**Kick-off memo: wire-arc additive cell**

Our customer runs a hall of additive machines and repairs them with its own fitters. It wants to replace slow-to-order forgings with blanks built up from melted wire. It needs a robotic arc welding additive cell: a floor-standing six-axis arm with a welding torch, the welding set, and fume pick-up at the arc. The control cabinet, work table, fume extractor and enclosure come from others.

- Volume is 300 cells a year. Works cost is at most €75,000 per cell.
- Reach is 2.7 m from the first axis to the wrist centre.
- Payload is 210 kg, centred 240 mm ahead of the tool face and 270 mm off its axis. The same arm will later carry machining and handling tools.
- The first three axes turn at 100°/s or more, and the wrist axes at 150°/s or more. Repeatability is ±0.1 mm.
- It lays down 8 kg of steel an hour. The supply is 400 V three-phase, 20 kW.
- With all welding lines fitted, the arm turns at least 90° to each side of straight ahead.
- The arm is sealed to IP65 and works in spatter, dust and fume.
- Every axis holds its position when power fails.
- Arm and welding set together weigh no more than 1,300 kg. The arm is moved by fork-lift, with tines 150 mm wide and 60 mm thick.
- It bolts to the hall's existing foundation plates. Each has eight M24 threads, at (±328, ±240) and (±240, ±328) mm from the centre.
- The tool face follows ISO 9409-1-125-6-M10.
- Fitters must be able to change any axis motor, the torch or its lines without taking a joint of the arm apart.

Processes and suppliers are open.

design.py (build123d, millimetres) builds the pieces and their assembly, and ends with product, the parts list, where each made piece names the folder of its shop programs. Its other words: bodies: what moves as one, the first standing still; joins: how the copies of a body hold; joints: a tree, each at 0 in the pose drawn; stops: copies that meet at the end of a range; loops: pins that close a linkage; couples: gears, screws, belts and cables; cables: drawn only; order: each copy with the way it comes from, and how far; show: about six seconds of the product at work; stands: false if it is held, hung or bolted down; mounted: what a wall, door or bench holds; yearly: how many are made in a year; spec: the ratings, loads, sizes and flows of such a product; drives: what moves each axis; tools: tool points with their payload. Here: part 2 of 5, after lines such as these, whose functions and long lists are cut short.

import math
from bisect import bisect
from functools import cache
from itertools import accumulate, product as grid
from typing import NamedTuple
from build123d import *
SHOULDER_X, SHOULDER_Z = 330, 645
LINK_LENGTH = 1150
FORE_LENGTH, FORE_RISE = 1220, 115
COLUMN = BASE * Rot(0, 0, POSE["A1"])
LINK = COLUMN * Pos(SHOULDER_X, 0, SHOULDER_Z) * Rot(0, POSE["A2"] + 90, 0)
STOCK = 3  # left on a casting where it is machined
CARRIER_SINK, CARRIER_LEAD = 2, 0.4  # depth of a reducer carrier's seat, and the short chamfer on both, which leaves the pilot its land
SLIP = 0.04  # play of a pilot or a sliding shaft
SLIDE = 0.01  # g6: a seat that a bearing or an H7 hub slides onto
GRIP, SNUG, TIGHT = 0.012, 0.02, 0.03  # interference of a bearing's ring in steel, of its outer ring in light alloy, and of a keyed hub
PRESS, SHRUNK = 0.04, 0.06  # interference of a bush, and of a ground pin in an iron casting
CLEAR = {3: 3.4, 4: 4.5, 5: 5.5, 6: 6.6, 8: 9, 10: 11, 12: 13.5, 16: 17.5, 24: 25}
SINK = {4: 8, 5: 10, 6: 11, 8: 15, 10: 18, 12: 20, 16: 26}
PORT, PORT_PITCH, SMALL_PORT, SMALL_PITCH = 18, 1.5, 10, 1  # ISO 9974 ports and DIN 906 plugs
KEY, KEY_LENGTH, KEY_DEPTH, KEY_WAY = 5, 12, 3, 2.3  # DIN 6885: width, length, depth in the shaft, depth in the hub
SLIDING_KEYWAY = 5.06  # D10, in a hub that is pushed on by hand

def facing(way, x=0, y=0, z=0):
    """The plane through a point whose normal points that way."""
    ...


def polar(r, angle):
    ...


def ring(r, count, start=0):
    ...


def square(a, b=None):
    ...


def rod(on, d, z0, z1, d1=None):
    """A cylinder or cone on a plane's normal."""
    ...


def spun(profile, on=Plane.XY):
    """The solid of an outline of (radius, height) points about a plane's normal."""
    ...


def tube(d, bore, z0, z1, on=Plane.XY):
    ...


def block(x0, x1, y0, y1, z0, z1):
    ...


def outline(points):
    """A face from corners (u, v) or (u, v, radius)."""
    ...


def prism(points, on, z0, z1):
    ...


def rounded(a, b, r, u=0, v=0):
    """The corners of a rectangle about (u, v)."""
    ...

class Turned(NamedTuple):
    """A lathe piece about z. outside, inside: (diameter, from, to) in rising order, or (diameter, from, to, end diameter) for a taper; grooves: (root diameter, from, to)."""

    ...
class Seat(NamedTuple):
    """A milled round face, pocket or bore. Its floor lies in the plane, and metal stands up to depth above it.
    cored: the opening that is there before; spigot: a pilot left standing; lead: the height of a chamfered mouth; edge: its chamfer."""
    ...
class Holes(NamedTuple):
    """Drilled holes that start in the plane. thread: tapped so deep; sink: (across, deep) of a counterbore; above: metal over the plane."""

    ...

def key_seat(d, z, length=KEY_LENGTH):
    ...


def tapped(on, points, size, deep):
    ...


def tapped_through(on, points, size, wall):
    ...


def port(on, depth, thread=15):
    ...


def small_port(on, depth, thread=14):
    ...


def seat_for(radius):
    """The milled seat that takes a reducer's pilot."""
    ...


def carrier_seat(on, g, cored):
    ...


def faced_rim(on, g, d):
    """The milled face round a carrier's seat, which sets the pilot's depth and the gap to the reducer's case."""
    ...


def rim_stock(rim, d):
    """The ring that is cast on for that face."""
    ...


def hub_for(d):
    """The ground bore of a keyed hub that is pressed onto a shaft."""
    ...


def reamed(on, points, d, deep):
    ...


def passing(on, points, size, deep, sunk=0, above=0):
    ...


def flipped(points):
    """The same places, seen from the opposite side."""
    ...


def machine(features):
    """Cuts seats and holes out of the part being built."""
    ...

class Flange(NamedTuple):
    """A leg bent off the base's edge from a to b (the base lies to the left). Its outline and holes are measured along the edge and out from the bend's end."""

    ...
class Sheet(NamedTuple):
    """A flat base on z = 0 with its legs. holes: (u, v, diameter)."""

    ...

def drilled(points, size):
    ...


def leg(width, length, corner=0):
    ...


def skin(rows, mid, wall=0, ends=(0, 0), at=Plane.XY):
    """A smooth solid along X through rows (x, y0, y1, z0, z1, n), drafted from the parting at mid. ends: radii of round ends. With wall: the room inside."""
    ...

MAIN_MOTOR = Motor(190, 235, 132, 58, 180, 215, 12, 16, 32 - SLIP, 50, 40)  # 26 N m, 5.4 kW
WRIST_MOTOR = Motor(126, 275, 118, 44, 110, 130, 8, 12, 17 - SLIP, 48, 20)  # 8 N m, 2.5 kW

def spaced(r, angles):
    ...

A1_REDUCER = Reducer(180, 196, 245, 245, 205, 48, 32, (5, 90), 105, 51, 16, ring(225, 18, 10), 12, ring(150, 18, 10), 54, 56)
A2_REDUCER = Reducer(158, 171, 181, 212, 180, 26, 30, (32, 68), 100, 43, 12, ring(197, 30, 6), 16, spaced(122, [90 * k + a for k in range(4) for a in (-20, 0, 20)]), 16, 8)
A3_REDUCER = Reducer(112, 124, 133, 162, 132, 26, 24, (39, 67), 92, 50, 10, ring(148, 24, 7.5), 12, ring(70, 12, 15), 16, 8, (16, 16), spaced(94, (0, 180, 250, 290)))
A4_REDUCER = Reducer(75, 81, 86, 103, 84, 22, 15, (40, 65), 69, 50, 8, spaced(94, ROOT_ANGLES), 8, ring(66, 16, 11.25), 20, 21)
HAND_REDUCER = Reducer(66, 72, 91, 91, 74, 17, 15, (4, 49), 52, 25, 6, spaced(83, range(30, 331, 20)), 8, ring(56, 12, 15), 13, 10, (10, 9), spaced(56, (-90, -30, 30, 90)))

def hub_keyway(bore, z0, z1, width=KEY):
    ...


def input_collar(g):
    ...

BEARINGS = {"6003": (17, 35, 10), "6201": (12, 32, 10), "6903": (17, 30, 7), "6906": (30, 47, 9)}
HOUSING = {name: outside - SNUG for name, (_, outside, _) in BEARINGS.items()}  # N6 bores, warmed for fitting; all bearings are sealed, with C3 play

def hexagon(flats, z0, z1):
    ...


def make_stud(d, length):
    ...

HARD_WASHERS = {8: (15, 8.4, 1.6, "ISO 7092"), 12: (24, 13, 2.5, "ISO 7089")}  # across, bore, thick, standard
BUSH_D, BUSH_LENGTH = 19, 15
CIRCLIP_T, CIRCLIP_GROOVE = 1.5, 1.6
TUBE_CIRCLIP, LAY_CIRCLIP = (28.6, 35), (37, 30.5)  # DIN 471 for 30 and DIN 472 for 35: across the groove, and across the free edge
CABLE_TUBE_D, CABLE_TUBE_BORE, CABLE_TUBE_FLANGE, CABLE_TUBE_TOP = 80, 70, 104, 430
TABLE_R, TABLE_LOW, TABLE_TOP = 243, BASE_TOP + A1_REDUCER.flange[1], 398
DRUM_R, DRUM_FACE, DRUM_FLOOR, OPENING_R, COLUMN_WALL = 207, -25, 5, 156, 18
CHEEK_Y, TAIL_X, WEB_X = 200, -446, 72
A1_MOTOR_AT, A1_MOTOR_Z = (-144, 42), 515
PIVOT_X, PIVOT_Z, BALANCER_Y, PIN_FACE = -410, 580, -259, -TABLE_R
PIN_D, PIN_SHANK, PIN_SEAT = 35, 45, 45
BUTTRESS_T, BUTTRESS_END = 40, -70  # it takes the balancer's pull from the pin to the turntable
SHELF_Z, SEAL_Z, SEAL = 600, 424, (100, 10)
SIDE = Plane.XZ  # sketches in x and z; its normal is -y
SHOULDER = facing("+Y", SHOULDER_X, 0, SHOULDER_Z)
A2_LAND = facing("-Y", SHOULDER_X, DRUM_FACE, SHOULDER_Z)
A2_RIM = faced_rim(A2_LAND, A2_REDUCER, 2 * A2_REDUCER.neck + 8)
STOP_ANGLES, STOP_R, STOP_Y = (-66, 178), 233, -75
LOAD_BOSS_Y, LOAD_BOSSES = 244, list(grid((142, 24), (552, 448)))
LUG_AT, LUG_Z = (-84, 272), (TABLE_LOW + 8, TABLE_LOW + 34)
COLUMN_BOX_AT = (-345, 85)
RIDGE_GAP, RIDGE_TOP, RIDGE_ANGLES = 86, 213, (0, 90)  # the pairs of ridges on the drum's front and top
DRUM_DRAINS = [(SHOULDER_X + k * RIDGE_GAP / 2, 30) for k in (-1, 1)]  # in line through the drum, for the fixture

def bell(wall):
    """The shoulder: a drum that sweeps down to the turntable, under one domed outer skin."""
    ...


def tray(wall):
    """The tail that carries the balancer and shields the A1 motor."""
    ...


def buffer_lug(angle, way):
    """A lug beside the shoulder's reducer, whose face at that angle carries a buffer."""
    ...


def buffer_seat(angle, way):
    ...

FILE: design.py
def ridge(angle, v):
    """A clamping ridge along the drum, which runs out into the domed side."""
    stations = ((DRUM_FACE - 2, RIDGE_TOP), (58, RIDGE_TOP), (92, RIDGE_TOP - 16))
    wires = [Wire.make_polygon([(RIDGE_TOP - 26, y, v - 28), (top, y, v - 9), (top, y, v + 9), (RIDGE_TOP - 26, y, v + 28)]) for y, top in stations]
    return Solid.make_loft(wires, ruled=True).moved(Pos(SHOULDER_X, 0, SHOULDER_Z) * Rot(0, -angle, 0))


@cache
def column_skin():
    rim = Plane(origin=(0, CHEEK_Y, 662), z_dir=(-0.19, -0.36, 1))
    open_side = prism([(100, -300), (100, DRUM_FACE + 10), (-30, DRUM_FACE + 10), (-120, -300)], Plane.XY, 300, 900)
    shoulder = bell(0)
    with BuildPart() as part:
        add(shoulder.fillet(20, max(shoulder.faces(), key=lambda f: f.center().Y).edges()))
        add(tray(0).split(rim, keep=Keep.BOTTOM) - open_side)
        add(spun([(0, TABLE_LOW - STOCK), (TABLE_R, TABLE_LOW - STOCK), (TABLE_R - 2, TABLE_TOP - 4), (TABLE_R - 12, TABLE_TOP + 3), (0, TABLE_TOP + 3)]))
        add(prism([(-20, 225), (LUG_AT[0] + 16, LUG_AT[1] + 26, 12), (LUG_AT[0] - 26, LUG_AT[1] + 12, 12), (-140, 175)], Plane.XY, *LUG_Z))
        add([rod(facing("+Y", x, 0, z), 44, 205, LOAD_BOSS_Y, 28) for x, z in LOAD_BOSSES])
        add([ridge(angle, k * RIDGE_GAP / 2) for angle in RIDGE_ANGLES for k in (-1, 1)])
    return part.part


@cache
def column_casting():
    motor = facing("+Z", *A1_MOTOR_AT)
    x, z = PIVOT_X, PIVOT_Z
    body = column_skin()
    rooms = [bell(COLUMN_WALL) & block(0, 470, 0, 300, 300, 900), tray(COLUMN_WALL), rod(SHOULDER, 2 * OPENING_R, DRUM_FLOOR + STOCK, 300), rod(SHOULDER, 64, -60, 40)]
    with BuildPart() as part:
        add(body)
        for room in rooms:
            add(room, mode=Mode.SUBTRACT)
        add([*buffer_lug(STOP_ANGLES[0], -1), *buffer_lug(STOP_ANGLES[1], 1), rim_stock(A2_RIM, 2 * A2_REDUCER.neck + 2)])
        add(prism(rounded(MAIN_MOTOR.side, MAIN_MOTOR.side, 24), motor, A1_MOTOR_Z - 28, A1_MOTOR_Z + STOCK))
        add(rod(motor, 112, TABLE_TOP - 10, A1_MOTOR_Z - 26, 170))
        add(prism([(x - 30, 470), (x + 80, TABLE_TOP - 6), (BUTTRESS_END, TABLE_TOP - 6), (BUTTRESS_END, 500, 30), (x + 20, z + 38, 38), (x - 30, z + 38, 30)], SIDE, CHEEK_Y - 2 - BUTTRESS_T, CHEEK_Y - 2))
        add(rod(facing("-Y", x, 0, z), 66, CHEEK_Y - 10, STOCK - PIN_FACE))
        add(prism([(TAIL_X + 8, 50, 10), (-300, 50, 20), (-300, CHEEK_Y - 6), (TAIL_X + 8, CHEEK_Y - 6, 32)], Plane.XY, SHELF_Z - 24, SHELF_Z))
        add(prism([(TAIL_X + 4, 46), (TAIL_X + 22, 46), (TAIL_X + 22, CHEEK_Y - 30), (TAIL_X + 4, CHEEK_Y - 30)], Plane.XY, 510, SHELF_Z - 6))
        add(rod(Plane.XY, 124, TABLE_TOP, SEAL_Z))
        add([rod(Plane.XY, 402, TABLE_LOW - 10, TABLE_LOW + 43, 380), rod(motor, 70, TABLE_LOW, A1_MOTOR_Z + 10), rod(Plane.XY, 86, TABLE_LOW, 500), rod(Plane.XY, 106, SEAL_Z, 540), rod(facing("-Y", x, 0, z), 36, 150, 250)], mode=Mode.SUBTRACT)
    return part.part


COLUMN_UNDER = facing("-Z", z=TABLE_LOW)
A1_SEAT, A2_SEAT = facing("+Z", *A1_MOTOR_AT, A1_MOTOR_Z), SHOULDER.offset(DRUM_FLOOR)
COLUMN_SEATS = [
    Seat(COLUMN_UNDER, 2 * TABLE_R + 4, STOCK, cored=396),
    Seat(COLUMN_UNDER.offset(-17), seat_for(A1_REDUCER.spigot), 17, cored=388, lead=17, fit=True),
    Seat(A1_SEAT, 252, STOCK, cored=70),
    Seat(A1_SEAT.offset(-4), MAIN_MOTOR.pilot, 4, cored=70, lead=4, fit=True),
    Seat(facing("+Z", z=SEAL_Z - SEAL[1]), SEAL[0], SEAL[1], cored=86, fit=True),
    A2_RIM,
    carrier_seat(A2_LAND, A2_REDUCER, 64),
    Seat(facing("-Y", PIVOT_X, PIN_FACE, PIVOT_Z), 72, STOCK, cored=36),
    Seat(facing("-Y", PIVOT_X, PIN_FACE + PIN_SEAT + 1, PIVOT_Z), PIN_SHANK, PIN_SEAT + 1, cored=36, lead=PIN_SEAT + 1, fit=True),
    Seat(A2_SEAT, 276, STOCK, cored=64),
    Seat(A2_SEAT.offset(-4), MAIN_MOTOR.pilot, 4, cored=64, fit=True),
]
DRAIN_HOLES = Holes(facing("+Z", z=450), [(-232, -140), (-255, 150), *[(-282, y) for y in range(-120, 121, 48)]], 8.5, 68)
DRUM_HOLES = [Holes(facing("+Z", z=SHOULDER_Z + RIDGE_TOP), DRUM_DRAINS, 8.5, 40), Holes(facing("-Z", z=402), flipped(DRUM_DRAINS), 8.5, 68)]
LUG_HOLE = tapped_through(facing("+Z", z=LUG_Z[1]), [LUG_AT], 10, LUG_Z[1] - LUG_Z[0])
LOAD_HOLES = tapped_through(facing("+Y", y=LOAD_BOSS_Y), flipped(LOAD_BOSSES), 12, 66)
WEB_HOLES = Holes(facing("-Y", y=DRUM_FACE - 4), LOAD_BOSSES[:2], 8.5, 44)
A2_CARRIER_HOLES = passing(A2_SEAT, flipped(A2_REDUCER.carrier_points), 16, DRUM_FLOOR - DRUM_FACE)
COLUMN_BOX_HOLES = tapped_through(facing("+Z", z=SHELF_Z), [(COLUMN_BOX_AT[0] + k * 22, COLUMN_BOX_AT[1] + 88) for k in (-1, 1)], 8, 24)
A1_OIL_HOLES = [small_port(facing("+Z", x, y, TABLE_TOP + 3), 26) for x, y in ((30, -150), (-10, -172))]  # filler and vent; the old oil is drawn off through them
CLAMP_HOLE = tapped(facing("+Z", z=TABLE_TOP + 3), [(32, -195)], 10, 14)  # the harness passes under the piston rod, between the gland and the crank
COLUMN_HOLES = [
    *A1_OIL_HOLES,
    CLAMP_HOLE,
    tapped(COLUMN_UNDER, flipped(A1_REDUCER.case_points), 16, 29),
    A2_CARRIER_HOLES,
    tapped_through(A1_SEAT, MAIN_MOTOR.holes, 12, 28),
    tapped(A2_SEAT, MAIN_MOTOR.holes, 12, 20),
    COLUMN_BOX_HOLES,
    *[tapped(buffer_seat(a, way), [(0, 0)], 8, 14) for a, way in zip(STOP_ANGLES, (-1, 1))],
]


def make_column():
    with BuildPart() as part:
        add(column_casting())
        machine([*COLUMN_SEATS, DRAIN_HOLES, *DRUM_HOLES, LUG_HOLE, LOAD_HOLES, WEB_HOLES, *COLUMN_HOLES])
    return part.part


def make_stop_lug():
    """The ear on the front of the A1 reducer's case."""
    r = A1_REDUCER.rim
    return prism([polar(r - 8, -31), (*polar(r + 40, -25), 12), (*polar(r + 40, -15), 12), polar(r - 8, -9)], Plane.XY, 5, 27)


def make_centre_gear():
    """The A1 reducer's hollow input wheel, in the reducer's frame."""
    g, end = A1_REDUCER, A1_REDUCER.layers[2]
    wheel = math.hypot(*A1_MOTOR_AT) - 25
    hub = spun([(0, 6), (g.bore - 0.05, 6), (g.bore - 0.05, end + 0.5), (g.sun, end + 0.5), (g.sun, g.length + 4), (wheel, g.length + 4), (wheel, g.length + 20), (0, g.length + 20)])
    return hub.fuse(input_collar(g)).cut(rod(Plane.XY, CABLE_TUBE_D + 4, 0, 200))


def make_shaft_seal():
    """A radial lip seal, DIN 3760."""
    r = SEAL[0] / 2
    return spun([(CABLE_TUBE_D / 2 - 1.1, 3), (r - 2, 7), (r - 2, 0), (r, 0), (r, SEAL[1]), (CABLE_TUBE_D / 2 + 1, SEAL[1])])


COLUMN_BOX_SIZE, BOX_GLANDS = (92, 130, 104), [(20, 40), (-25, 40), (20, 74)]  # 24 V, gas out, gas in
BOX_BRACKET = Sheet(4, [(-36, 0), (36, 0), (36, 90, 8), (-36, 90, 8)], drilled([(0, 35), (0, 70)], 6), flanges=[Flange((-36, 0), (36, 0), 90, leg(72, 26, 6), drilled([(14, 15), (58, 15)], 8))], radius=4)
BOX_BRACKET_AT = Plane(origin=(COLUMN_BOX_AT[0], COLUMN_BOX_AT[1] + COLUMN_BOX_SIZE[1] / 2, SHELF_Z + 8), x_dir=(-1, 0, 0), z_dir=(0, 1, 0))
COLUMN_BOX_THREADS = tapped(facing("+Y", 0, COLUMN_BOX_SIZE[1] / 2), [(0, -8 - v) for _, v, _ in BOX_BRACKET.holes], 6, 12)


def make_box_bracket():
    with BuildPart() as part:
        add(BOX_BRACKET.solid())
    return part.part


def make_column_box():
    a, b, high = COLUMN_BOX_SIZE
    with BuildPart() as part:
        add(prism(rounded(a, b, 8), Plane.XY, 0, high))
        chamfer(part.faces().sort_by(Axis.Z)[-1].edges(), 3)
        add(block(4 - a / 2, a / 2 - 4, 4 - b / 2, b / 2 - 18, 4, high - 5), mode=Mode.SUBTRACT)
        add([rod(facing("-X", 0, y, z), 22, a / 2, a / 2 + 18) for y, z in BOX_GLANDS])
        add([rod(facing("-X", 0, y, z), 10, 0, a) for y, z in BOX_GLANDS], mode=Mode.SUBTRACT)
        machine([COLUMN_BOX_THREADS])
    return part.part


# ---------------------------------------------------------------- link arm
HUB_FACE, HEAD_FACE = DRUM_FACE - A2_REDUCER.flange[1], -135
LINK_PARTING, LINK_WALL, LINK_ENDS = -195, 12, (160, 156)
LINK_ROWS = [  # along the link, back and front, far side and near side, fullness of the near and far halves
    (-160, -168, 168, -262, -140, (4, 2.4)),
    (70, -178, 182, -292, -142, (4, 3)),
    (200, -178, 180, -296, -146, (4.5, 3.2)),
    (350, -166, 162, -286, -154, (5.5, 3.5)),
    (550, -152, 143, -260, -148, (6, 3.5)),
    (750, -144, 126, -240, -138, (6, 3.5)),
    (910, -150, 124, -234, -136, (6, 3.5)),
    (1060, -160, 144, -236, -140, (5, 3.5)),
    (1306, -156, 156, -236, -142, (5, 3.5)),
]
ALONG_LINK = Plane(origin=(0, 0, 0), x_dir=(0, 0, 1), z_dir=(0, 1, 0))
CRANK_AT = polar(235, 185)  # the balancer's pin behind the shoulder
RIB = (29, 122)  # the stop rib's ends, degrees up from forward
WINDOWS = [(0, -298, 270), (-12, -240, 900)]  # core and cable openings on the far side
WINDOW_D, WINDOW_BOSS, WINDOW_SCREWS = 110, 150, ring(65, 5, 0)
WINDOW_SLOT = (56, 100, 27)
HUB, HEAD_HUB = facing("+Y", y=HUB_FACE), facing("+Y", 0, HEAD_FACE, LINK_LENGTH)
HUB_POCKET, HEAD_POCKET = 40, 32
OIL_WAYS = [(k * x, y, z) for x, y, z in ((105, -256, 0), (85, -240, LINK_LENGTH)) for k in (1, -1)]


@cache
def link_skin():
    across = dict(x_dir=(0, 0, 1), z_dir=(0, 1, 0))
    rim = Wire([Edge.make_ellipse(A2_REDUCER.rim - 1, A2_REDUCER.rim - 1.1, Plane(origin=(0, HUB_FACE - 24, 0), **across))])
    egg = Wire([Edge.make_ellipse(268, 150, Plane(origin=(0, -172, 126), **across))])
    x, z = CRANK_AT
    (c, s), r = polar(1, RIB[0]), A2_REDUCER.rim
    rib = Plane(origin=(0, 0, 0), x_dir=(c, 0, s), z_dir=(-s, 0, c)) * outline([(180, -146), (r + 32, -108, 14), (r + 32, -60, 10), (r + 10, -60, 6), (r + 10, HUB_FACE - 2), (180, HUB_FACE - 2)])
    with BuildPart() as part:
        add(skin(LINK_ROWS, LINK_PARTING, ends=LINK_ENDS, at=ALONG_LINK))
        add([Solid.make_loft([rim, egg]), rod(HUB, 2 * r, -27, STOCK)])
        add(spun([(0, -52), (146, -52), (A3_REDUCER.rim, -28), (A3_REDUCER.rim, STOCK), (0, STOCK)], HEAD_HUB))
        add(prism([(-110, z + 110), (x - 40, z + 34, 42), (x - 40, z - 42, 42), (-110, z - 70)], SIDE, -PIN_FACE - PIN_SEAT - 6, -PIN_FACE - 6))
        add(rod(facing("-Y", x, PIN_FACE, z), 66, -10, STOCK))
        add(Solid.revolve(rib, RIB[1] - RIB[0], Axis((0, 0, 0), (0, -1, 0))))
        add([rod(facing("-Y", *at), WINDOW_BOSS + 4, -30, STOCK, WINDOW_BOSS) for at in WINDOWS])
    return part.part


@cache
def link_room():
    with BuildPart() as part:
        add(skin(LINK_ROWS, LINK_PARTING, LINK_WALL, ends=LINK_ENDS, at=ALONG_LINK))
        add([rod(HUB, 520, -HUB_POCKET - 24, 0), rod(HEAD_HUB, 400, -HEAD_POCKET - 12, 0)], mode=Mode.SUBTRACT)
        add([rod(facing("+Y", x, 0, z), 32, -320, -100) for x, _, z in OIL_WAYS], mode=Mode.SUBTRACT)
        add([tube(WINDOW_BOSS, WINDOW_D, -24, 0, facing("-Y", *at)) for at in WINDOWS], mode=Mode.SUBTRACT)
        add([rod(facing("-Y", *at), WINDOW_D, -40, 20) for at in WINDOWS])
    return part.part


@cache
def link_casting():
    pockets = [spun([(0, -deep - 10), (g.spigot - 40, -deep - 10), (g.spigot - 5, 6 - deep), (g.spigot - 3, 10), (0, 10)], on) for g, on, deep in ((A2_REDUCER, HUB, HUB_POCKET),)]
    pockets.append(rod(HEAD_HUB, 2 * A3_REDUCER.spigot - 10, -HEAD_POCKET, 10, 2 * A3_REDUCER.spigot - 6))
    return (link_skin() - link_room()).cut(*pockets, rod(facing("-Y", CRANK_AT[0], PIN_FACE, CRANK_AT[1]), 36, -70, 10))


LINK_SEATS = [
    Seat(HUB, 2 * A2_REDUCER.rim + 6, STOCK, cored=2 * A2_REDUCER.spigot - 8),
    Seat(HUB.offset(-33), seat_for(A2_REDUCER.spigot), 33, cored=2 * A2_REDUCER.spigot - 10, lead=33, fit=True),
    Seat(HEAD_HUB, 2 * A3_REDUCER.rim + 6, STOCK, cored=2 * A3_REDUCER.spigot - 8),
    Seat(HEAD_HUB.offset(-26), seat_for(A3_REDUCER.spigot), 26, cored=2 * A3_REDUCER.spigot - 10, lead=26, fit=True),
    *[Seat(facing("-Y", *at), WINDOW_BOSS + 6, STOCK, cored=WINDOW_D) for at in WINDOWS],
    Seat(facing("-Y", CRANK_AT[0], PIN_FACE, CRANK_AT[1]), 72, STOCK, cored=36),
    Seat(facing("-Y", CRANK_AT[0], PIN_FACE + PIN_SEAT + 1, CRANK_AT[1]), PIN_SHANK, PIN_SEAT + 1, cored=36, lead=PIN_SEAT + 1, fit=True),
]
OIL_MOUTHS = [facing("-Y", *at) for at in OIL_WAYS]
OIL_HOLES = [small_port(on, deep, 24) for on, deep in zip(OIL_MOUTHS, (116, 116, 80, 80))]
WINDOW_HOLES = [tapped(facing("-Y", *at), WINDOW_SCREWS, 6, 13) for at in WINDOWS]
LINK_HOLES = [tapped(HUB, flipped(A2_REDUCER.case_points), 12, 21)._replace(depth=24), tapped(HEAD_HUB, flipped(A3_REDUCER.case_points), 10, 20), *WINDOW_HOLES]
LINK_COVER = Sheet(3, rounded(WINDOW_BOSS - 0.2, WINDOW_BOSS - 0.2, 60), drilled(WINDOW_SCREWS, 6), [rounded(*WINDOW_SLOT)])


def make_link_arm():
    with BuildPart() as part:
        add(link_casting())
        machine([*LINK_SEATS, *OIL_HOLES, *LINK_HOLES])
    return part.part


def make_link_cover():
    with BuildPart() as part:
        add(LINK_COVER.solid())
    return part.part


# ---------------------------------------------------------------- counterbalance
# An oil cylinder of 63 bore and 45 rod works against 1.4 l of nitrogen: 132 bar with the link arm upright, 182 bar stretched out (207 in a fast stroke).
# At full speed 42 l/min pass the 10 mm hose, at 9 m/s. The link arm meets its buffer at a stroke of 278, before the piston meets the gland.
BORE, ROD_D, BARREL_D, SEAL_D = 63, 45, 78, 53
HEAD_HALF, HEAD_WIDE, HEAD_TOP = 50, 96, 150
BARREL_END, GLAND_END, PISTON_AT, PISTON_LENGTH = 380, 428, 50, 32
GLAND_LAND, PISTON_SINK, BONDED_SEAL = (33, 43), 18.5, 1.5
SPIGOT, EYE_REACH, EYE_WIDE, EYE_D = 12, 70, 25, 55
TIE_POINTS, TIE_ROD = square(72), 410  # class 8.8
CRANK_POINT = (LINK * Pos(CRANK_AT[0], BALANCER_Y, CRANK_AT[1])).position
PIVOT_POINT = (COLUMN * Pos(PIVOT_X, BALANCER_Y, PIVOT_Z)).position
BALANCER_LENGTH = round((CRANK_POINT - PIVOT_POINT).length, 3)
BALANCER = Plane(origin=PIVOT_POINT, z_dir=CRANK_POINT - PIVOT_POINT, x_dir=(CRANK_POINT - PIVOT_POINT).cross(Plane(COLUMN).y_dir)).location  # x up, y toward the far side
GLAND = Turned([(BORE - SLIP, -SPIGOT, 0), (124, 0, GLAND_END - BARREL_END)], [(SEAL_D, -SPIGOT, GLAND_LAND[0]), (ROD_D + 0.08, *GLAND_LAND), (SEAL_D, GLAND_LAND[1], GLAND_END - BARREL_END)], [(BORE - 4.8, -8, -4)])
GLAND_PORT = facing("+X", 59, 0, 16)
GLAND_SPOT = Seat(GLAND_PORT, 30, 3)
GLAND_HOLES = [passing(facing("+Z", z=GLAND_END - BARREL_END), TIE_POINTS, 10, GLAND_END - BARREL_END), port(GLAND_PORT, 36)]
PISTON_GROOVE = (BORE - 10, 14, 22)  # ISO 5597, for a U-cup 63 x 53
PISTON = Turned([(BORE - 0.06, 0, PISTON_LENGTH)], [(SINK[16], 0, PISTON_SINK), (CLEAR[16], PISTON_SINK, PISTON_LENGTH)], [PISTON_GROOVE])
ROD_LENGTH = round(BALANCER_LENGTH - EYE_REACH - PISTON_AT - PISTON_LENGTH, 3)
PISTON_ROD = Turned([(ROD_D, 0, ROD_LENGTH)], edge=1)
ROD_HOLES = [tapped(facing("-Z"), [(0, 0)], 16, 34), tapped(facing("+Z", z=ROD_LENGTH), [(0, 0)], 24, 40)]
ACCUMULATOR_SEATS = [facing("+Z", 112, 0, HEAD_HALF), facing("+X", HEAD_TOP)]
GAUGE_SEAT, HEAD_PORT, FILL_PORT = facing("-Z", 112, 0, -HEAD_HALF), facing("+Y", 112, HEAD_WIDE / 2), facing("-Y", 112, -HEAD_WIDE / 2)
ELBOW_HIGH, ELBOW_LONG = 24, 40
HEAD_SEATS = [
    Seat(facing("-Y", y=-EYE_WIDE / 2 - 1), 76, HEAD_WIDE / 2 - EYE_WIDE / 2 - 1),
    Seat(facing("-Y", y=EYE_WIDE / 2), EYE_D, EYE_WIDE + 1, lead=EYE_WIDE + 1, fit=True),
    Seat(facing("+Y", y=EYE_WIDE / 2 - 0.5), 50, HEAD_WIDE / 2 - EYE_WIDE / 2 + 0.5),
    Seat(facing("+Z", z=HEAD_HALF - 4), BARREL_D + SLIP, 4, lead=4, fit=True),
]
HEAD_HOLES = [
    tapped(facing("+Z", z=HEAD_HALF), TIE_POINTS, 10, 20),
    port(ACCUMULATOR_SEATS[0], 56),
    port(ACCUMULATOR_SEATS[1], 38),
    port(HEAD_PORT, 48),
    small_port(GAUGE_SEAT, 46),
    small_port(FILL_PORT, 46),
    Holes(facing("+Z", z=HEAD_HALF - 4), [(0, -22)], 5, 12),  # vent of the dry side
]
BARREL = Turned([(BARREL_D, -4, BARREL_END - HEAD_HALF)], [(BORE, -4, BARREL_END - HEAD_HALF)], edge=1)
STROKE = (HEAD_HALF - 4 - PISTON_AT, BARREL_END - SPIGOT - PISTON_AT - PISTON_LENGTH)
PIN_COLLAR = PIN_FACE - BALANCER_Y - EYE_WIDE / 2
PIVOT_PIN = Turned([(PIN_SHANK + SHRUNK, -PIN_SEAT, 0), (48, 0, PIN_COLLAR), (PIN_D - SLIP / 2, PIN_COLLAR, PIN_COLLAR + EYE_WIDE)], edge=1)
PIN_HOLE = tapped(facing("+Z", z=PIN_COLLAR + EYE_WIDE), [(0, 0)], 12, 24)


def make_balancer_head():
    with BuildPart() as part:
        add(block(-HEAD_HALF, HEAD_TOP, -HEAD_WIDE / 2, HEAD_WIDE / 2, -HEAD_HALF, HEAD_HALF))
        machine(HEAD_SEATS + HEAD_HOLES)
    return part.part


def make_barrel():
    with BuildPart() as part:
        add(BARREL.solid())
    return part.part


def make_gland():
    with BuildPart() as part:
        add(GLAND.solid())
        machine([GLAND_SPOT, *GLAND_HOLES])
    return part.part


def make_piston():
    with BuildPart() as part:
        add(PISTON.solid())
    return part.part


def make_piston_rod():
    with BuildPart() as part:
        add(PISTON_ROD.solid())
        machine(ROD_HOLES)
    return part.part


def make_pivot_pin():
    with BuildPart() as part:
        add(PIVOT_PIN.solid())
        machine([PIN_HOLE])
    return part.part


def make_rod_end():
    """The eye's centre is the origin."""
    eye = facing("+Y")
    return rod(eye, 82, -10.5, 10.5).fuse(rod(Plane.XY, 34, -EYE_REACH, -46), block(-17, 17, -10.5, 10.5, -48, -30), rod(Plane.XY, 24, -EYE_REACH - 36, -EYE_REACH)).cut(rod(eye, EYE_D, -20, 20))


def make_accumulator():
    """A diaphragm accumulator of 0.75 l."""
    shell = Solid.make_sphere(60.5).moved(Pos(0, 0, 76)).fuse(hexagon(36, 0, 26), make_stud(PORT, 12), rod(Plane.XY, 28, 130, 150), rod(Plane.XY, 123, 71, 81))
    return shell.cut(Solid.make_sphere(56.5).moved(Pos(0, 0, 76)), rod(Plane.XY, 11, -13, 30))


def make_gauge():
    return hexagon(14, 0, 8).fuse(make_stud(SMALL_PORT, 11), rod(Plane.XY, 50, 8, 30))


def make_fill_valve():
    """A screw coupling with its check valve, under its cap."""
    return hexagon(17, 0, 8).fuse(make_stud(SMALL_PORT, 11), rod(Plane.XY, 19, 8, 32))


def make_hose_nipple():
    """A swivel elbow; the hose leaves toward -y."""
    outlet = facing("-Y", z=ELBOW_HIGH)
    body = hexagon(24, 0, 10).fuse(make_stud(PORT, 12), block(-11, 11, -11, 11, 10, ELBOW_HIGH + 11), rod(outlet, 20, 0, ELBOW_LONG))
    return body.cut(rod(Plane.XY, 11, -13, ELBOW_HIGH + 6), rod(outlet, 10, 0, ELBOW_LONG + 1))


def make_eye_ball():
    """The inner ring of a spherical plain bearing GE 35."""
    return tube(46, PIN_D, -EYE_WIDE / 2, EYE_WIDE / 2, facing("+Y"))


def make_eye_race():
    return tube(EYE_D + PRESS, 46.06, -EYE_WIDE / 2, EYE_WIDE / 2, facing("+Y"))


def make_pin_washer():
    """ISO 7094."""
    return tube(44, CLEAR[12], 0, 4)


def make_rod_seal():
    """A U-cup; its lips face the oil."""
    r, out = ROD_D / 2, SEAL_D / 2
    return spun([(r - 0.6, 0), (r + 1.4, 0), (r + 2, 3), (out - 1.4, 0), (out, 0), (out, 6), (r + 0.2, 6)])


def make_piston_ring():
    """A U-cup; its lips face the oil, on the rod's side."""
    r, out = PISTON_GROOVE[0] / 2, BORE / 2
    return spun([(r, 0), (out - 0.2, 0), (out + 0.6, 7), (out - 1.4, 7), (r + 2.5, 3.5), (r + 1.4, 7), (r, 7)])


def make_wiper():
    """It keeps spatter and dust off the rod seal."""
    r, out = ROD_D / 2, SEAL_D / 2
    return spun([(r + 1, 0), (out, 0), (out, 5), (r + 1.5, 5), (r + 0.2, 7), (r - 0.5, 7)])


def make_bonded_seal():
    return tube(24, 16, 0, BONDED_SEAL)


# ---------------------------------------------------------------- gears
# The spur and mitre stages run in grease, between sealed bearings.
MODULE, BACKLASH, PRESSURE = 2, 0.12, math.radians(20)
SHAFT_D, TUBE_D, TUBE_BORE = 17, 30, 18


def flank(radius, module, backlash, radii):
    """Half a tooth's angle at each radius of an involute gear."""
    base = radius * math.cos(PRESSURE)
    involute = lambda r: math.tan(a := math.acos(min(1, base / r))) - a
    return [(r, (math.pi * module / 2 - backlash) / 2 / radius + involute(radius) - involute(r)) for r in radii]


class Spur(NamedTuple):
    """A tooth and the keyway lie on +x. hub: (diameter, length) below z = 0; keyway: its width."""

    teeth: int
    width: float
    bore: float
    hub: tuple = ()
    keyway: float = KEY

    @property
    def radius(self):
        return self.teeth * MODULE / 2

    def blank(self, stock=0):
        start = -self.hub[1] if self.hub else 0
        return Turned([*([(self.hub[0], start, 0)] if self.hub else []), (2 * (self.radius + MODULE), 0, self.width)], [(self.bore - 2 * stock, start, self.width)], edge=0.4, mouth=0.4 + stock)

    def gaps(self):
        root, tip = self.radius - 1.25 * MODULE, self.radius + MODULE + 0.3
        start = max(self.radius * math.cos(PRESSURE), root + 0.3 * MODULE)
        side = [(r, math.pi / self.teeth - half) for r, half in flank(self.radius, MODULE, BACKLASH, [start + (tip - start) * k / 4 for k in range(5)])]
        at = lambda r, a: (r * math.cos(a), r * math.sin(a))
        flanks = [Edge.make_spline([at(r, k * a) for r, a in side]) for k in (1, -1)]
        foot = Wire.make_polygon([flanks[0] @ 0, at(root + 0.2 * MODULE, side[0][1] * 0.93), at(root, side[0][1] * 0.4), at(root, -side[0][1] * 0.4), at(root + 0.2 * MODULE, -side[0][1] * 0.93), flanks[1] @ 0], close=False)
        gap = Solid.extrude(Face(Wire([*flanks, *foot.edges(), Edge.make_line(flanks[0] @ 1, flanks[1] @ 1)])), (0, 0, self.width))
        return [gap.moved(Rot(0, 0, 360 * (k + 0.5) / self.teeth)) for k in range(self.teeth)]


def make_spur(gear):
    with BuildPart() as part:
        add(gear.blank().solid())
        add(gear.gaps(), mode=Mode.SUBTRACT)
        if gear.keyway:
            add(hub_keyway(gear.bore, -20, 40, gear.keyway), mode=Mode.SUBTRACT)
    return part.part


class Mitre(NamedTuple):
    """A bought mitre gear. The cones' apex is the origin, the gear lies toward +z, and a tooth and the keyway lie on +x."""

    teeth: int
    module: float
    face: float
    front: float
    back: float
    hub: float
    bore: float

    @property
    def radius(self):
        return self.teeth * self.module / 2


def make_mitre(g):
    cone, s = g.radius * math.sqrt(2), math.sqrt(0.5)
    small, m = 1 - g.face / cone, g.module
    side = flank(cone, m, 2 * BACKLASH, [cone + m * k for k in (-1.4, -0.7, 0, 0.5, 0.95)])
    on_cone = lambda across, up: Vector(g.radius + up * s, across, g.radius - up * s)
    heel = [on_cone(k * r * math.sin(a), r * math.cos(a) - cone) for k, points in ((1, side), (-1, side[::-1])) for r, a in points]
    tooth = Solid.make_loft([Wire.make_polygon([p * f for p in heel]) for f in (0.998, small + 0.002)], ruled=True)
    root, deep = on_cone(0, -1.25 * m), on_cone(0, -2.2 * m)
    toe = root * small
    body = spun([(0, g.front), (toe.X - 1, g.front), (toe.X, toe.Z), (root.X, root.Z), (deep.X, deep.Z), (g.hub / 2, deep.Z), (g.hub / 2, g.back), (0, g.back)])
    return body.fuse(*[tooth.moved(Rot(0, 0, 360 * k / g.teeth)) for k in range(g.teeth)]).cut(rod(Plane.XY, g.bore, 0, 100), hub_keyway(g.bore, 0, 100))


HUB_BORE = hub_for(SHAFT_D)
ROOT_PINION, A5_PINION = Spur(18, 16, HUB_BORE), Spur(38, 16, SHAFT_D, keyway=SLIDING_KEYWAY)
A4_WHEEL, A5_WHEEL, A6_WHEEL = Spur(62, 16, hub_for(40)), Spur(62, 16, SHAFT_D), Spur(62, 16, TUBE_D, hub=(50, 9))
HAND_PINION, HAND_IDLER, HAND_WHEEL = Spur(26, 14, SHAFT_D), Spur(26, 14, BEARINGS["6201"][1] - GRIP, keyway=0), Spur(50, 14, HUB_BORE)
SMALL_MITRE = Mitre(28, 2, 10, 22.5, 36, 28, HUB_BORE)
SUN_MITRE = SMALL_MITRE._replace(hub=38, bore=hub_for(2 * HAND_REDUCER.sun))
TUBE_MITRE = Mitre(34, 2.5, 12, 37, 62, 42, hub_for(TUBE_D))
CROSS_MITRE = TUBE_MITRE._replace(hub=34, bore=SHAFT_D)


def make_root_pinion():
    return make_spur(ROOT_PINION)


def make_a4_wheel():
    return make_spur(A4_WHEEL)


def make_a5_pinion():
    return make_spur(A5_PINION)


def make_a5_wheel():
    return make_spur(A5_WHEEL)


def make_a6_wheel():
    return make_spur(A6_WHEEL)


def make_hand_pinion():
    return make_spur(HAND_PINION)


def make_hand_idler():
    return make_spur(HAND_IDLER)


def make_hand_wheel():
    return make_spur(HAND_WHEEL)


# ---------------------------------------------------------------- forearm
FORE_BACK, FORE_FRONT, FORE_WALL, FORE_R, FLANK_Y, PLATE_T = -170, 745, 10, 110, 128, 20
ELBOW_FACE = HEAD_FACE + A3_REDUCER.flange[1]
ELBOW_FLOOR = ELBOW_FACE + 30
FORE_ROWS = [  # along, under and top, near and far side, fullness
    (FORE_BACK - STOCK, 96, 229, -FLANK_Y, FLANK_Y, 7),
    (-100, 70, 224, -116, 116, 6),
    (0, 20, 217, -104, 104, 5),
    (160, -16, 212, -100, 100, 3.8),
    (330, -2, 212, -104, 104, 3),
    (600, 3, 223, -FORE_R, FORE_R, 2.15),
    (FORE_FRONT + STOCK, FORE_RISE - FORE_R, FORE_RISE + FORE_R, -FORE_R, FORE_R, 2),
]
ALONG_FORE = Plane(origin=(0, 0, 0), x_dir=(1, 0, 0), z_dir=(0, -1, 0))
ELBOW = facing("+Y")
ELBOW_D, A3_LAND = 254, facing("-Y", y=ELBOW_FACE)
A3_RIM = faced_rim(A3_LAND, A3_REDUCER, 2 * A3_REDUCER.neck + 2)
CHEEK = [(-140, 100), (-140, -10), (58, -110), (146, -30, 120), (226, 2), (226, 100)]  # it sweeps the elbow's disc into the underside, and ties it to the gear case
CHEEK_BLEND, UNDERSIDE = 30, -14  # the radius where the cheek meets the underside and the motor's recess
ROLL_AXIS = facing("+X", z=FORE_RISE)  # its x is the forearm's y, its y the forearm's z
A4_SHAFT_AT, A6_SHAFT_AT = spaced(ROOT_PINION.radius + A4_WHEEL.radius, (37, 143))
A5_MOTOR_AT = polar(A5_PINION.radius + A5_WHEEL.radius, 238)
REAR_CASE_FLOOR, REAR_WALL_END, REAR_GEARS = -148, -128, -168
PLATE_SCREWS = [(0, 100), (100, 48), (-100, 48), (64, 86), (-64, 86), (-86, -22), (26, -88)]
PLATE_DOWELS = [(90, 6), (-40, 90)]  # a solid pin locates, a spring pin clocks; so also at the root
ROOT_POINTS = flipped(A4_REDUCER.case_points)
ROOT_DOWELS = spaced(94, (238, 302))
BRACKET_Y = 116
CLIP_BOSS, BUFFER_BOSSES, STAY_BOSSES = (250, 90), [(490, 95), (490, 135)], [(640, 75), (690, 75)]
BOSSES = [(10, FLANK_Y, [CLIP_BOSS]), (8, BRACKET_Y, BUFFER_BOSSES + STAY_BOSSES)]  # thread, face, places; alike on both sides
PAD_AT, PAD_Z = (-108, 20), 240
# A web halves the span of the three long shafts: they whirl at 9200 rpm and more, and run at 6600 at most.
WEB_AT, WEB_T, WEB_LOW = 314, 14, 88
STEADY_AT, LONG_SHAFTS = WEB_AT + 3.5, [A4_SHAFT_AT, A6_SHAFT_AT, (0, 0)]


def on_roll_axis(point, x=0, way="+X"):
    return facing(way, x, point[0], FORE_RISE + point[1])


def elbow_reliefs(w=0):
    """The room that the elbow's motor and reducer take out of the forearm; with w, grown by a wall."""
    motor = prism([(-128 - w, -200), (128 + w, -200), (128 + w, 98 + w, 30), (-128 - w, 98 + w, 30)], SIDE, -200, 200 if w else -ELBOW_FLOOR + 1)
    if not w:
        motor &= prism([(-200, ELBOW_FLOOR - 1), (128, ELBOW_FLOOR - 1, CHEEK_BLEND), (128, 200), (-200, 200)], Plane.XY, -200, 200)
    arch = prism([(-128 - w, -100), (190 + w, -100), (178 + w, 70, 60), (105 + w, 132 + w, 90), (-85, 132 + w, 70), (-128 - w, 104 + w)], SIDE, -200, -36 + w)
    reducer = spun([(0, ELBOW_FACE - 2 + 2 * w), (136 + w, ELBOW_FACE - 2 + 2 * w), (136 + w, -104 + w), (166 + w, -104 + w), (166 + w, -160), (0, -160)], ELBOW)
    return [motor, arch, reducer]


def elbow_cheek():
    """The plate round the elbow's disc, and its flare into the underside."""
    far, near, wide = ELBOW_FACE - CARRIER_SINK, ELBOW_FLOOR - 1, ELBOW_FLOOR + CHEEK_BLEND
    flare = prism([(far, -ELBOW_D), (near, -ELBOW_D), (near, UNDERSIDE, CHEEK_BLEND), (wide, UNDERSIDE), (wide, FORE_RISE), (far, FORE_RISE)], facing("+X"), 0, WEB_AT)
    return [rod(ELBOW, ELBOW_D, far, near), prism(CHEEK, SIDE, -near, -far), prism(CHEEK, SIDE, -wide, -far) & flare]


@cache
def forearm_skin():
    gear_case = [(-103, 0), (-103, -134, 46), (-8, -134, 30), (42, -98, 16), (78, 0)]
    with BuildPart() as part:
        add(skin(FORE_ROWS, 0, at=ALONG_FORE))
        for plate in elbow_cheek():
            add(plate)
        add(prism(gear_case, ROLL_AXIS, FORE_BACK - STOCK, REAR_WALL_END - 10))
        add(prism(rounded(76, 84, 10, *PAD_AT), Plane.XY, 210, PAD_Z))
        for relief in elbow_reliefs():
            add(relief, mode=Mode.SUBTRACT)
        add([rod(ELBOW, 194, ELBOW_FLOOR - 2, ELBOW_FLOOR + STOCK), *[rod(facing("+Y", u, 0, v), 30, ELBOW_FLOOR - 2, ELBOW_FLOOR + STOCK) for u, v in MAIN_MOTOR.holes]])
        add(rim_stock(A3_RIM, ELBOW_D))
    return part.part


@cache
def forearm_room():
    with BuildPart() as part:
        add(skin(FORE_ROWS, 0, FORE_WALL, at=ALONG_FORE) & block(REAR_WALL_END - 6, FORE_FRONT - 26, -200, 200, -100, 300))
        for relief in elbow_reliefs(FORE_WALL):
            add(relief, mode=Mode.SUBTRACT)
        add(block(WEB_AT, WEB_AT + WEB_T, -200, 200, WEB_LOW, 300), mode=Mode.SUBTRACT)
        add([rod(ROLL_AXIS, 168, FORE_FRONT - 30, FORE_FRONT + 20), rod(ROLL_AXIS, 26, REAR_CASE_FLOOR - 2, REAR_WALL_END + 10), rod(ROLL_AXIS, 23, REAR_WALL_END, 150)])
        add([rod(on_roll_axis(at), 35, x0, x1) for at in (A4_SHAFT_AT, A6_SHAFT_AT) for x0, x1 in ((FORE_BACK - 20, REAR_WALL_END), (FORE_FRONT - 30, FORE_FRONT + 20))])
        add([rod(ROLL_AXIS, 124, FORE_BACK - 20, REAR_CASE_FLOOR - 2), rod(on_roll_axis(A5_MOTOR_AT), 76, FORE_BACK - 20, REAR_CASE_FLOOR - 2)])
    return part.part


@cache
def forearm_casting():
    bosses = [rod(facing(way, x, 0, z), 36, 86, face, 24) for way in ("+Y", "-Y") for _, face, points in BOSSES for x, z in points]
    return forearm_skin().fuse(*bosses).cut(forearm_room()).cut(rod(ELBOW, 64, -100, 0))


FORE_REAR, FORE_NOSE, A3_SEAT = facing("-X", FORE_BACK, 0, FORE_RISE), ROLL_AXIS.offset(FORE_FRONT), ELBOW.offset(ELBOW_FLOOR)
A3_CARRIER_HOLES = passing(A3_SEAT.offset(-4), flipped(A3_REDUCER.carrier_points), 12, 26)._replace(sink=(HARD_WASHERS[12][0] + 2, 13 + HARD_WASHERS[12][2]))
FORE_SEATS = [
    Seat(A3_SEAT, 195.4, STOCK, cored=64),
    *[Seat(facing("+Y", u, ELBOW_FLOOR, v), 36, STOCK) for u, v in MAIN_MOTOR.holes],
    Seat(A3_SEAT.offset(-4), MAIN_MOTOR.pilot, 4, cored=64, fit=True),
    A3_RIM,
    carrier_seat(A3_LAND, A3_REDUCER, 64),
    Seat(FORE_NOSE, 2 * FORE_R + 6, STOCK, cored=168),
    Seat(FORE_REAR, 336, STOCK, cored=124),
    Seat(on_roll_axis((0, 0), REAR_CASE_FLOOR, "-X"), 132, REAR_CASE_FLOOR - FORE_BACK, cored=26),
    Seat(on_roll_axis(A5_MOTOR_AT, REAR_CASE_FLOOR, "-X"), 84, REAR_CASE_FLOOR - FORE_BACK),
    Seat(on_roll_axis((0, 0), REAR_CASE_FLOOR + 11, "-X"), BEARINGS["6003"][1], 11, cored=26, lead=11, fit=True),  # this ring floats, like the three in the web: the forearm grows more than the shafts when warm
]
STEADY_SEATS = [Seat(on_roll_axis(at, WEB_AT), BEARINGS["6903"][1], WEB_T, lead=WEB_T) for at in LONG_SHAFTS]
BOSS_HOLES = [tapped_through(facing(way, y=k * face), [(x, -k * z) for x, z in points], size, face - 80) for way, k in (("+Y", 1), ("-Y", -1)) for size, face, points in BOSSES]
PAD_HOLE = tapped(facing("+Z", z=PAD_Z), [PAD_AT], 10, 15)
FORE_HOLES = [
    tapped(A3_SEAT, MAIN_MOTOR.holes, 12, 20),
    tapped(FORE_NOSE, ROOT_POINTS, 8, 17),
    reamed(FORE_NOSE, ROOT_DOWELS, 8, 11),
    tapped(FORE_REAR, flipped(PLATE_SCREWS), 8, 16),
    reamed(FORE_REAR, flipped(PLATE_DOWELS), 8, 11),
    reamed(A3_LAND, A3_REDUCER.dowel_points, A3_REDUCER.dowel[0], 17)._replace(point=118),
    PAD_HOLE,
]

def make_forearm():
    with BuildPart() as part:
        add(forearm_casting())
        machine([*FORE_SEATS, *STEADY_SEATS, A3_CARRIER_HOLES, *BOSS_HOLES, *FORE_HOLES])
    return part.part


MOTOR_PLATE_AT = FORE_REAR  # z toward the motors, y downward
WRIST_MOTORS_AT = flipped([A4_SHAFT_AT, A6_SHAFT_AT, A5_MOTOR_AT])
MOTOR_PLATE = Sheet(PLATE_T, [(u, -v, r) for u, v, r in [(128, 114, 14), (-128, 114, 14), (-128, -16, 10), (-117, -30, 10), (-117, -149, 16), (12, -149, 16), (44, -98, 16), (72, -18, 12), (128, -18, 14)]], [(*WRIST_MOTORS_AT[0], 36), (*WRIST_MOTORS_AT[1], 36), (*WRIST_MOTORS_AT[2], 84)])
PLATE_TOP = facing("+Z", z=PLATE_T)
PLATE_SEATS = [Seat(facing("+Z", u, v, PLATE_T - 4), WRIST_MOTOR.pilot, 4, cored=d, lead=4, fit=True) for u, v, d in MOTOR_PLATE.holes]
PLATE_THREADS = tapped_through(PLATE_TOP, [(u + a, v + b) for u, v in WRIST_MOTORS_AT for a, b in WRIST_MOTOR.holes], 8, PLATE_T)
PLATE_HOLES = [passing(PLATE_TOP, flipped(PLATE_SCREWS), 8, PLATE_T, sunk=12.5), reamed(PLATE_TOP, flipped(PLATE_DOWELS), 8, PLATE_T + 1)]


def make_motor_plate():
    with BuildPart() as part:
        add(MOTOR_PLATE.solid())
        machine([*PLATE_SEATS, PLATE_THREADS, *PLATE_HOLES])
    return part.part


# The root housing's frame: z forward from the forearm's face.
A4_FACE = 880
ROOT_LENGTH, ROOT_FLOOR = A4_FACE - A4_REDUCER.flange[1] - FORE_FRONT, 45
A6_GEARS, A4_GEARS = FORE_FRONT + 5, FORE_FRONT + 25
ROOT_HOUSING = Turned([(2 * FORE_R, 0, 24), (2 * FORE_R, 24, ROOT_LENGTH - 2, 2 * A4_REDUCER.rim), (2 * A4_REDUCER.rim, ROOT_LENGTH - 2, ROOT_LENGTH)], [(134, 0, ROOT_FLOOR), (44, ROOT_FLOOR, ROOT_LENGTH - 5), (2 * A4_REDUCER.spigot, ROOT_LENGTH - 5, ROOT_LENGTH)], edge=1)
ROOT_SEATS = [Seat(facing("-Z", *at, ROOT_FLOOR + z), d, deep, cored=cored, fit=fit) for z, d, deep, cored, fit in ((0, 44, ROOT_FLOOR, 0, False), (13, 25, 13, 0, False), (10, HOUSING["6003"], 10, 25, True)) for at in (A4_SHAFT_AT, A6_SHAFT_AT)]
ROOT_HOLES = passing(facing("+Z", z=ROOT_LENGTH), ROOT_POINTS, 8, ROOT_LENGTH)
ROOT_PINS = reamed(facing("-Z"), flipped(ROOT_DOWELS), 8, 11)


def make_root_housing():
    with BuildPart() as part:
        add(ROOT_HOUSING.solid())
        machine([*ROOT_SEATS, ROOT_HOLES, ROOT_PINS])
    return part.part


class Shaft(NamedTuple):
    """A ground bar along z with its keyways (middle, length). A hollow one is bored for a plain bush behind, and clear of a bearing's inner ring in front.
    eased: stretches (undersize, from, to) that are ground thinner: sliding seats, and the steady bearing's way up to its own."""

    d: float
    start: float
    end: float
    keys: list
    bore: float = 0
    edge: float = 0.8
    eased: list = []
    grooves: list = []

    def bar(self, stock=0):
        inner, outer, d = self.start + BUSH_LENGTH, self.end - 2, self.d + GRIP + 2 * stock
        seats = [(BUSH_D, self.start, inner), (self.bore, inner, outer), (23, outer, self.end)]
        thinner = {(z0, z1): self.d - under for under, z0, z1 in self.eased if not stock}
        marks = sorted({self.start, self.end}.union(*thinner))
        steps = [(thinner.get(stretch, d), *stretch) for stretch in zip(marks, marks[1:])]
        return Turned(steps, seats if self.bore else [], self.grooves, edge=self.edge + stock, mouth=self.edge)

    @property
    def keyways(self):
        return [key_seat(self.d, z, length) for z, length in self.keys]


def make_shaft(shaft):
    with BuildPart() as part:
        add(shaft.bar().solid())
        machine(shaft.keyways)
    return part.part


COUPLING_AT, COUPLING_LENGTH = -166, 52
COUPLING = Turned([(28, 0, COUPLING_LENGTH)], [(HUB_BORE, 0, COUPLING_LENGTH)])
STEADY_WAY = 0.1
DRIVE_END, BEND_END = FORE_FRONT + ROOT_FLOOR + BEARINGS["6003"][2], FORE_LENGTH - SMALL_MITRE.front
TUBE_START, TUBE_END, BEND_TIP = A6_GEARS - A6_WHEEL.hub[1], FORE_LENGTH - TUBE_MITRE.front - BEARINGS["6903"][2], FORE_LENGTH - TUBE_MITRE.front
DRIVE_SHAFT = Shaft(
    SHAFT_D, -140, DRIVE_END, [(-127, KEY_LENGTH), ((A6_GEARS + A4_GEARS) / 2 + 8, KEY_LENGTH + A4_GEARS - A6_GEARS)],
    eased=[(STEADY_WAY, COUPLING_AT + COUPLING_LENGTH, WEB_AT), (SLIDE, FORE_FRONT + ROOT_FLOOR - 1, DRIVE_END)],
)
BEND_SHAFT = Shaft(
    SHAFT_D, REAR_GEARS, BEND_END, [(REAR_GEARS + 8, KEY_LENGTH), (FORE_LENGTH - 29.5, KEY_LENGTH)], edge=0.25,
    eased=[(SLIDE, REAR_GEARS, REAR_WALL_END), (STEADY_WAY, REAR_WALL_END, WEB_AT), (SLIDE, TUBE_END - 1, BEND_TIP), (SLIP, BEND_TIP, BEND_END)],
)
TUBE_CIRCLIP_AT = A4_FACE + BEARINGS["6906"][2]  # it passes the mitres' thrust to the rear bearing, which stands on the A4 carrier
TUBE_SHAFT = Shaft(
    TUBE_D, TUBE_START, TUBE_END, [(A6_GEARS + 8, KEY_LENGTH), (FORE_LENGTH - 52.5, KEY_LENGTH)], TUBE_BORE,
    eased=[(SLIDE, TUBE_START, A6_GEARS + A6_WHEEL.width + 1)], grooves=[(TUBE_CIRCLIP[0], TUBE_CIRCLIP_AT, TUBE_CIRCLIP_AT + CIRCLIP_GROOVE)],
)


def make_coupling():
    with BuildPart() as part:
        add(COUPLING.solid())
        add(hub_keyway(SHAFT_D, 0, COUPLING_LENGTH), mode=Mode.SUBTRACT)
    return part.part


def make_drive_shaft():
    return make_shaft(DRIVE_SHAFT)


def make_bend_shaft():
    return make_shaft(BEND_SHAFT)


def make_tube_shaft():
    return make_shaft(TUBE_SHAFT)


# ---------------------------------------------------------------- wrist
NECK_START, NECK_FLANGE, NECK_R = A4_FACE - FORE_LENGTH, 22, 80
DOME_R, DOME_SEAM, DOME_RIM, DOME_TOP, DOME_BORE = 110, 101, 124, 164, 184
A5_FACE, WRIST_FLOOR, TUBE_BEARING_X = -46, -34, -63
NECK_ROWS = [(NECK_START + 16, -57, 57, -57, 57, 2), (-285, -53, 53, -53, 55, 2.2), (-220, -47, 47, -49, 54, 2.8), (-150, -42, 42, -46, 56, 3.2), (-70, -44, 44, -44, 70, 3.5)]
ALONG_NECK = Plane(origin=(0, 0, 0), x_dir=(1, 0, 0), z_dir=(0, 1, 0))
BEND_AXIS, WRIST_AXIS = facing("+Y"), facing("+X")
DOME_SCREW_ANGLES = [-63, -51, -39, 39, 117, 129, 141, 219]
DOME_SCREWS = spaced(100, DOME_SCREW_ANGLES)
DOME_SCREW_Y = DOME_SEAM + 17
DIMPLES = [a + turn for a in range(62, 113, 10) for turn in (0, 180)]  # the row of small pockets under the seam
A5_CARRIER_POINTS = [(u, v) for u, v in HAND_REDUCER.carrier_points if u > -30]
NECK_END, A5_LAND = facing("-X", NECK_START), facing("-Y", y=A5_FACE)
A4_RIM, A5_RIM = faced_rim(NECK_END, A4_REDUCER, 2 * NECK_R + 6), faced_rim(A5_LAND, HAND_REDUCER, 2 * HAND_REDUCER.rim + 8)


@cache
def wrist_casting():
    boss = prism(rounded(64, 70, 14, -3, 0), WRIST_AXIS, -100, TUBE_BEARING_X + 3)
    neck = skin(NECK_ROWS, 0, at=ALONG_NECK)
    neck_room = skin(NECK_ROWS, 0, 10, at=ALONG_NECK) & block(NECK_START + 20, -112, -99, 99, -99, 99)
    with BuildPart() as part:
        add(spun([(0, A5_FACE - 2), (DOME_R - 12, A5_FACE - 2), (DOME_R - 4, A5_FACE + 6), (DOME_R - 4, DOME_SEAM - 30), (DOME_R, DOME_SEAM - 24), (DOME_R, DOME_SEAM + STOCK), (0, DOME_SEAM + STOCK)], BEND_AXIS))
        add([neck, spun([(0, NECK_START - 2), (NECK_R, NECK_START - 2), (NECK_R, NECK_START + NECK_FLANGE - 4), (NECK_R - 4, NECK_START + NECK_FLANGE), (0, NECK_START + NECK_FLANGE)], WRIST_AXIS)])
        add([rim_stock(A4_RIM, 2 * NECK_R), rim_stock(A5_RIM, 2 * HAND_REDUCER.rim + 2)])
        add([rod(BEND_AXIS, DOME_BORE - 6, WRIST_FLOOR, DOME_SEAM + 10).cut(boss), neck_room], mode=Mode.SUBTRACT)
        add([rod(BEND_AXIS, 84, A5_FACE - 10, 0), block(-52, 0, A5_FACE - 10, WRIST_FLOOR + 1, -31, 31), rod(WRIST_AXIS, 43.4, NECK_START - 10, -50)], mode=Mode.SUBTRACT)
    return part.part


WRIST_RIM = BEND_AXIS.offset(DOME_SEAM)
WRIST_SEATS = [
    Seat(WRIST_RIM, 2 * DOME_R + 6, STOCK, cored=DOME_BORE - 6),
    Seat(WRIST_RIM.offset(-11), DOME_BORE, 11, cored=DOME_BORE - 6, lead=11, fit=True),
    A5_RIM,
    carrier_seat(A5_LAND, HAND_REDUCER, 84),
    A4_RIM,
    carrier_seat(NECK_END, A4_REDUCER, 43.4),
    Seat(facing("-X", TUBE_BEARING_X), HOUSING["6906"], TUBE_BEARING_X - NECK_START, cored=43.4, fit=True),
]
A4_CARRIER_HOLES = passing(NECK_END, A4_REDUCER.carrier_points, 8, NECK_FLANGE)
A5_CARRIER_HOLES = passing(A5_LAND, A5_CARRIER_POINTS, 8, WRIST_FLOOR - A5_FACE)
WRIST_HOLES = [tapped(WRIST_RIM, DOME_SCREWS, 6, 15), reamed(A5_LAND, HAND_REDUCER.dowel_points, HAND_REDUCER.dowel[0], 7.2)._replace(point=118), *[Holes(Plane(origin=BEND_AXIS.from_local_coords((*polar(DOME_R, a), DOME_SEAM - 8)), z_dir=BEND_AXIS.from_local_coords((*polar(1, a), 0))), [(0, 0)], 7, 3, point=118) for a in DIMPLES]]


def make_wrist_body():
    with BuildPart() as part:
        add(wrist_casting())
        machine([*WRIST_SEATS, A4_CARRIER_HOLES, A5_CARRIER_HOLES, *WRIST_HOLES])
    return part.part


# The dome's frame: z along the bend axis from the wrist centre.
DOME_BOSS_Z, DOME_SPIGOT = 63, 10
DOME_PLUG_AT, DOME_PLUG_Z = (-3, 6), DOME_TOP - 3
DOME_SEAT = [(18, DOME_BOSS_Z), (HOUSING["6003"] / 2, DOME_BOSS_Z + 0.5), (HOUSING["6003"] / 2, DOME_BOSS_Z + 10), (12.5, DOME_BOSS_Z + 10)]
DOME_GROOVE = (DOME_BORE - 3.1, DOME_SEAM - 6.4, DOME_SEAM - 3.6)


def crown(r, rim, top):
    return Edge.make_three_point_arc((r, 0, rim), (r / 2, 0, top - (top - rim) * 0.225), (0, 0, top))
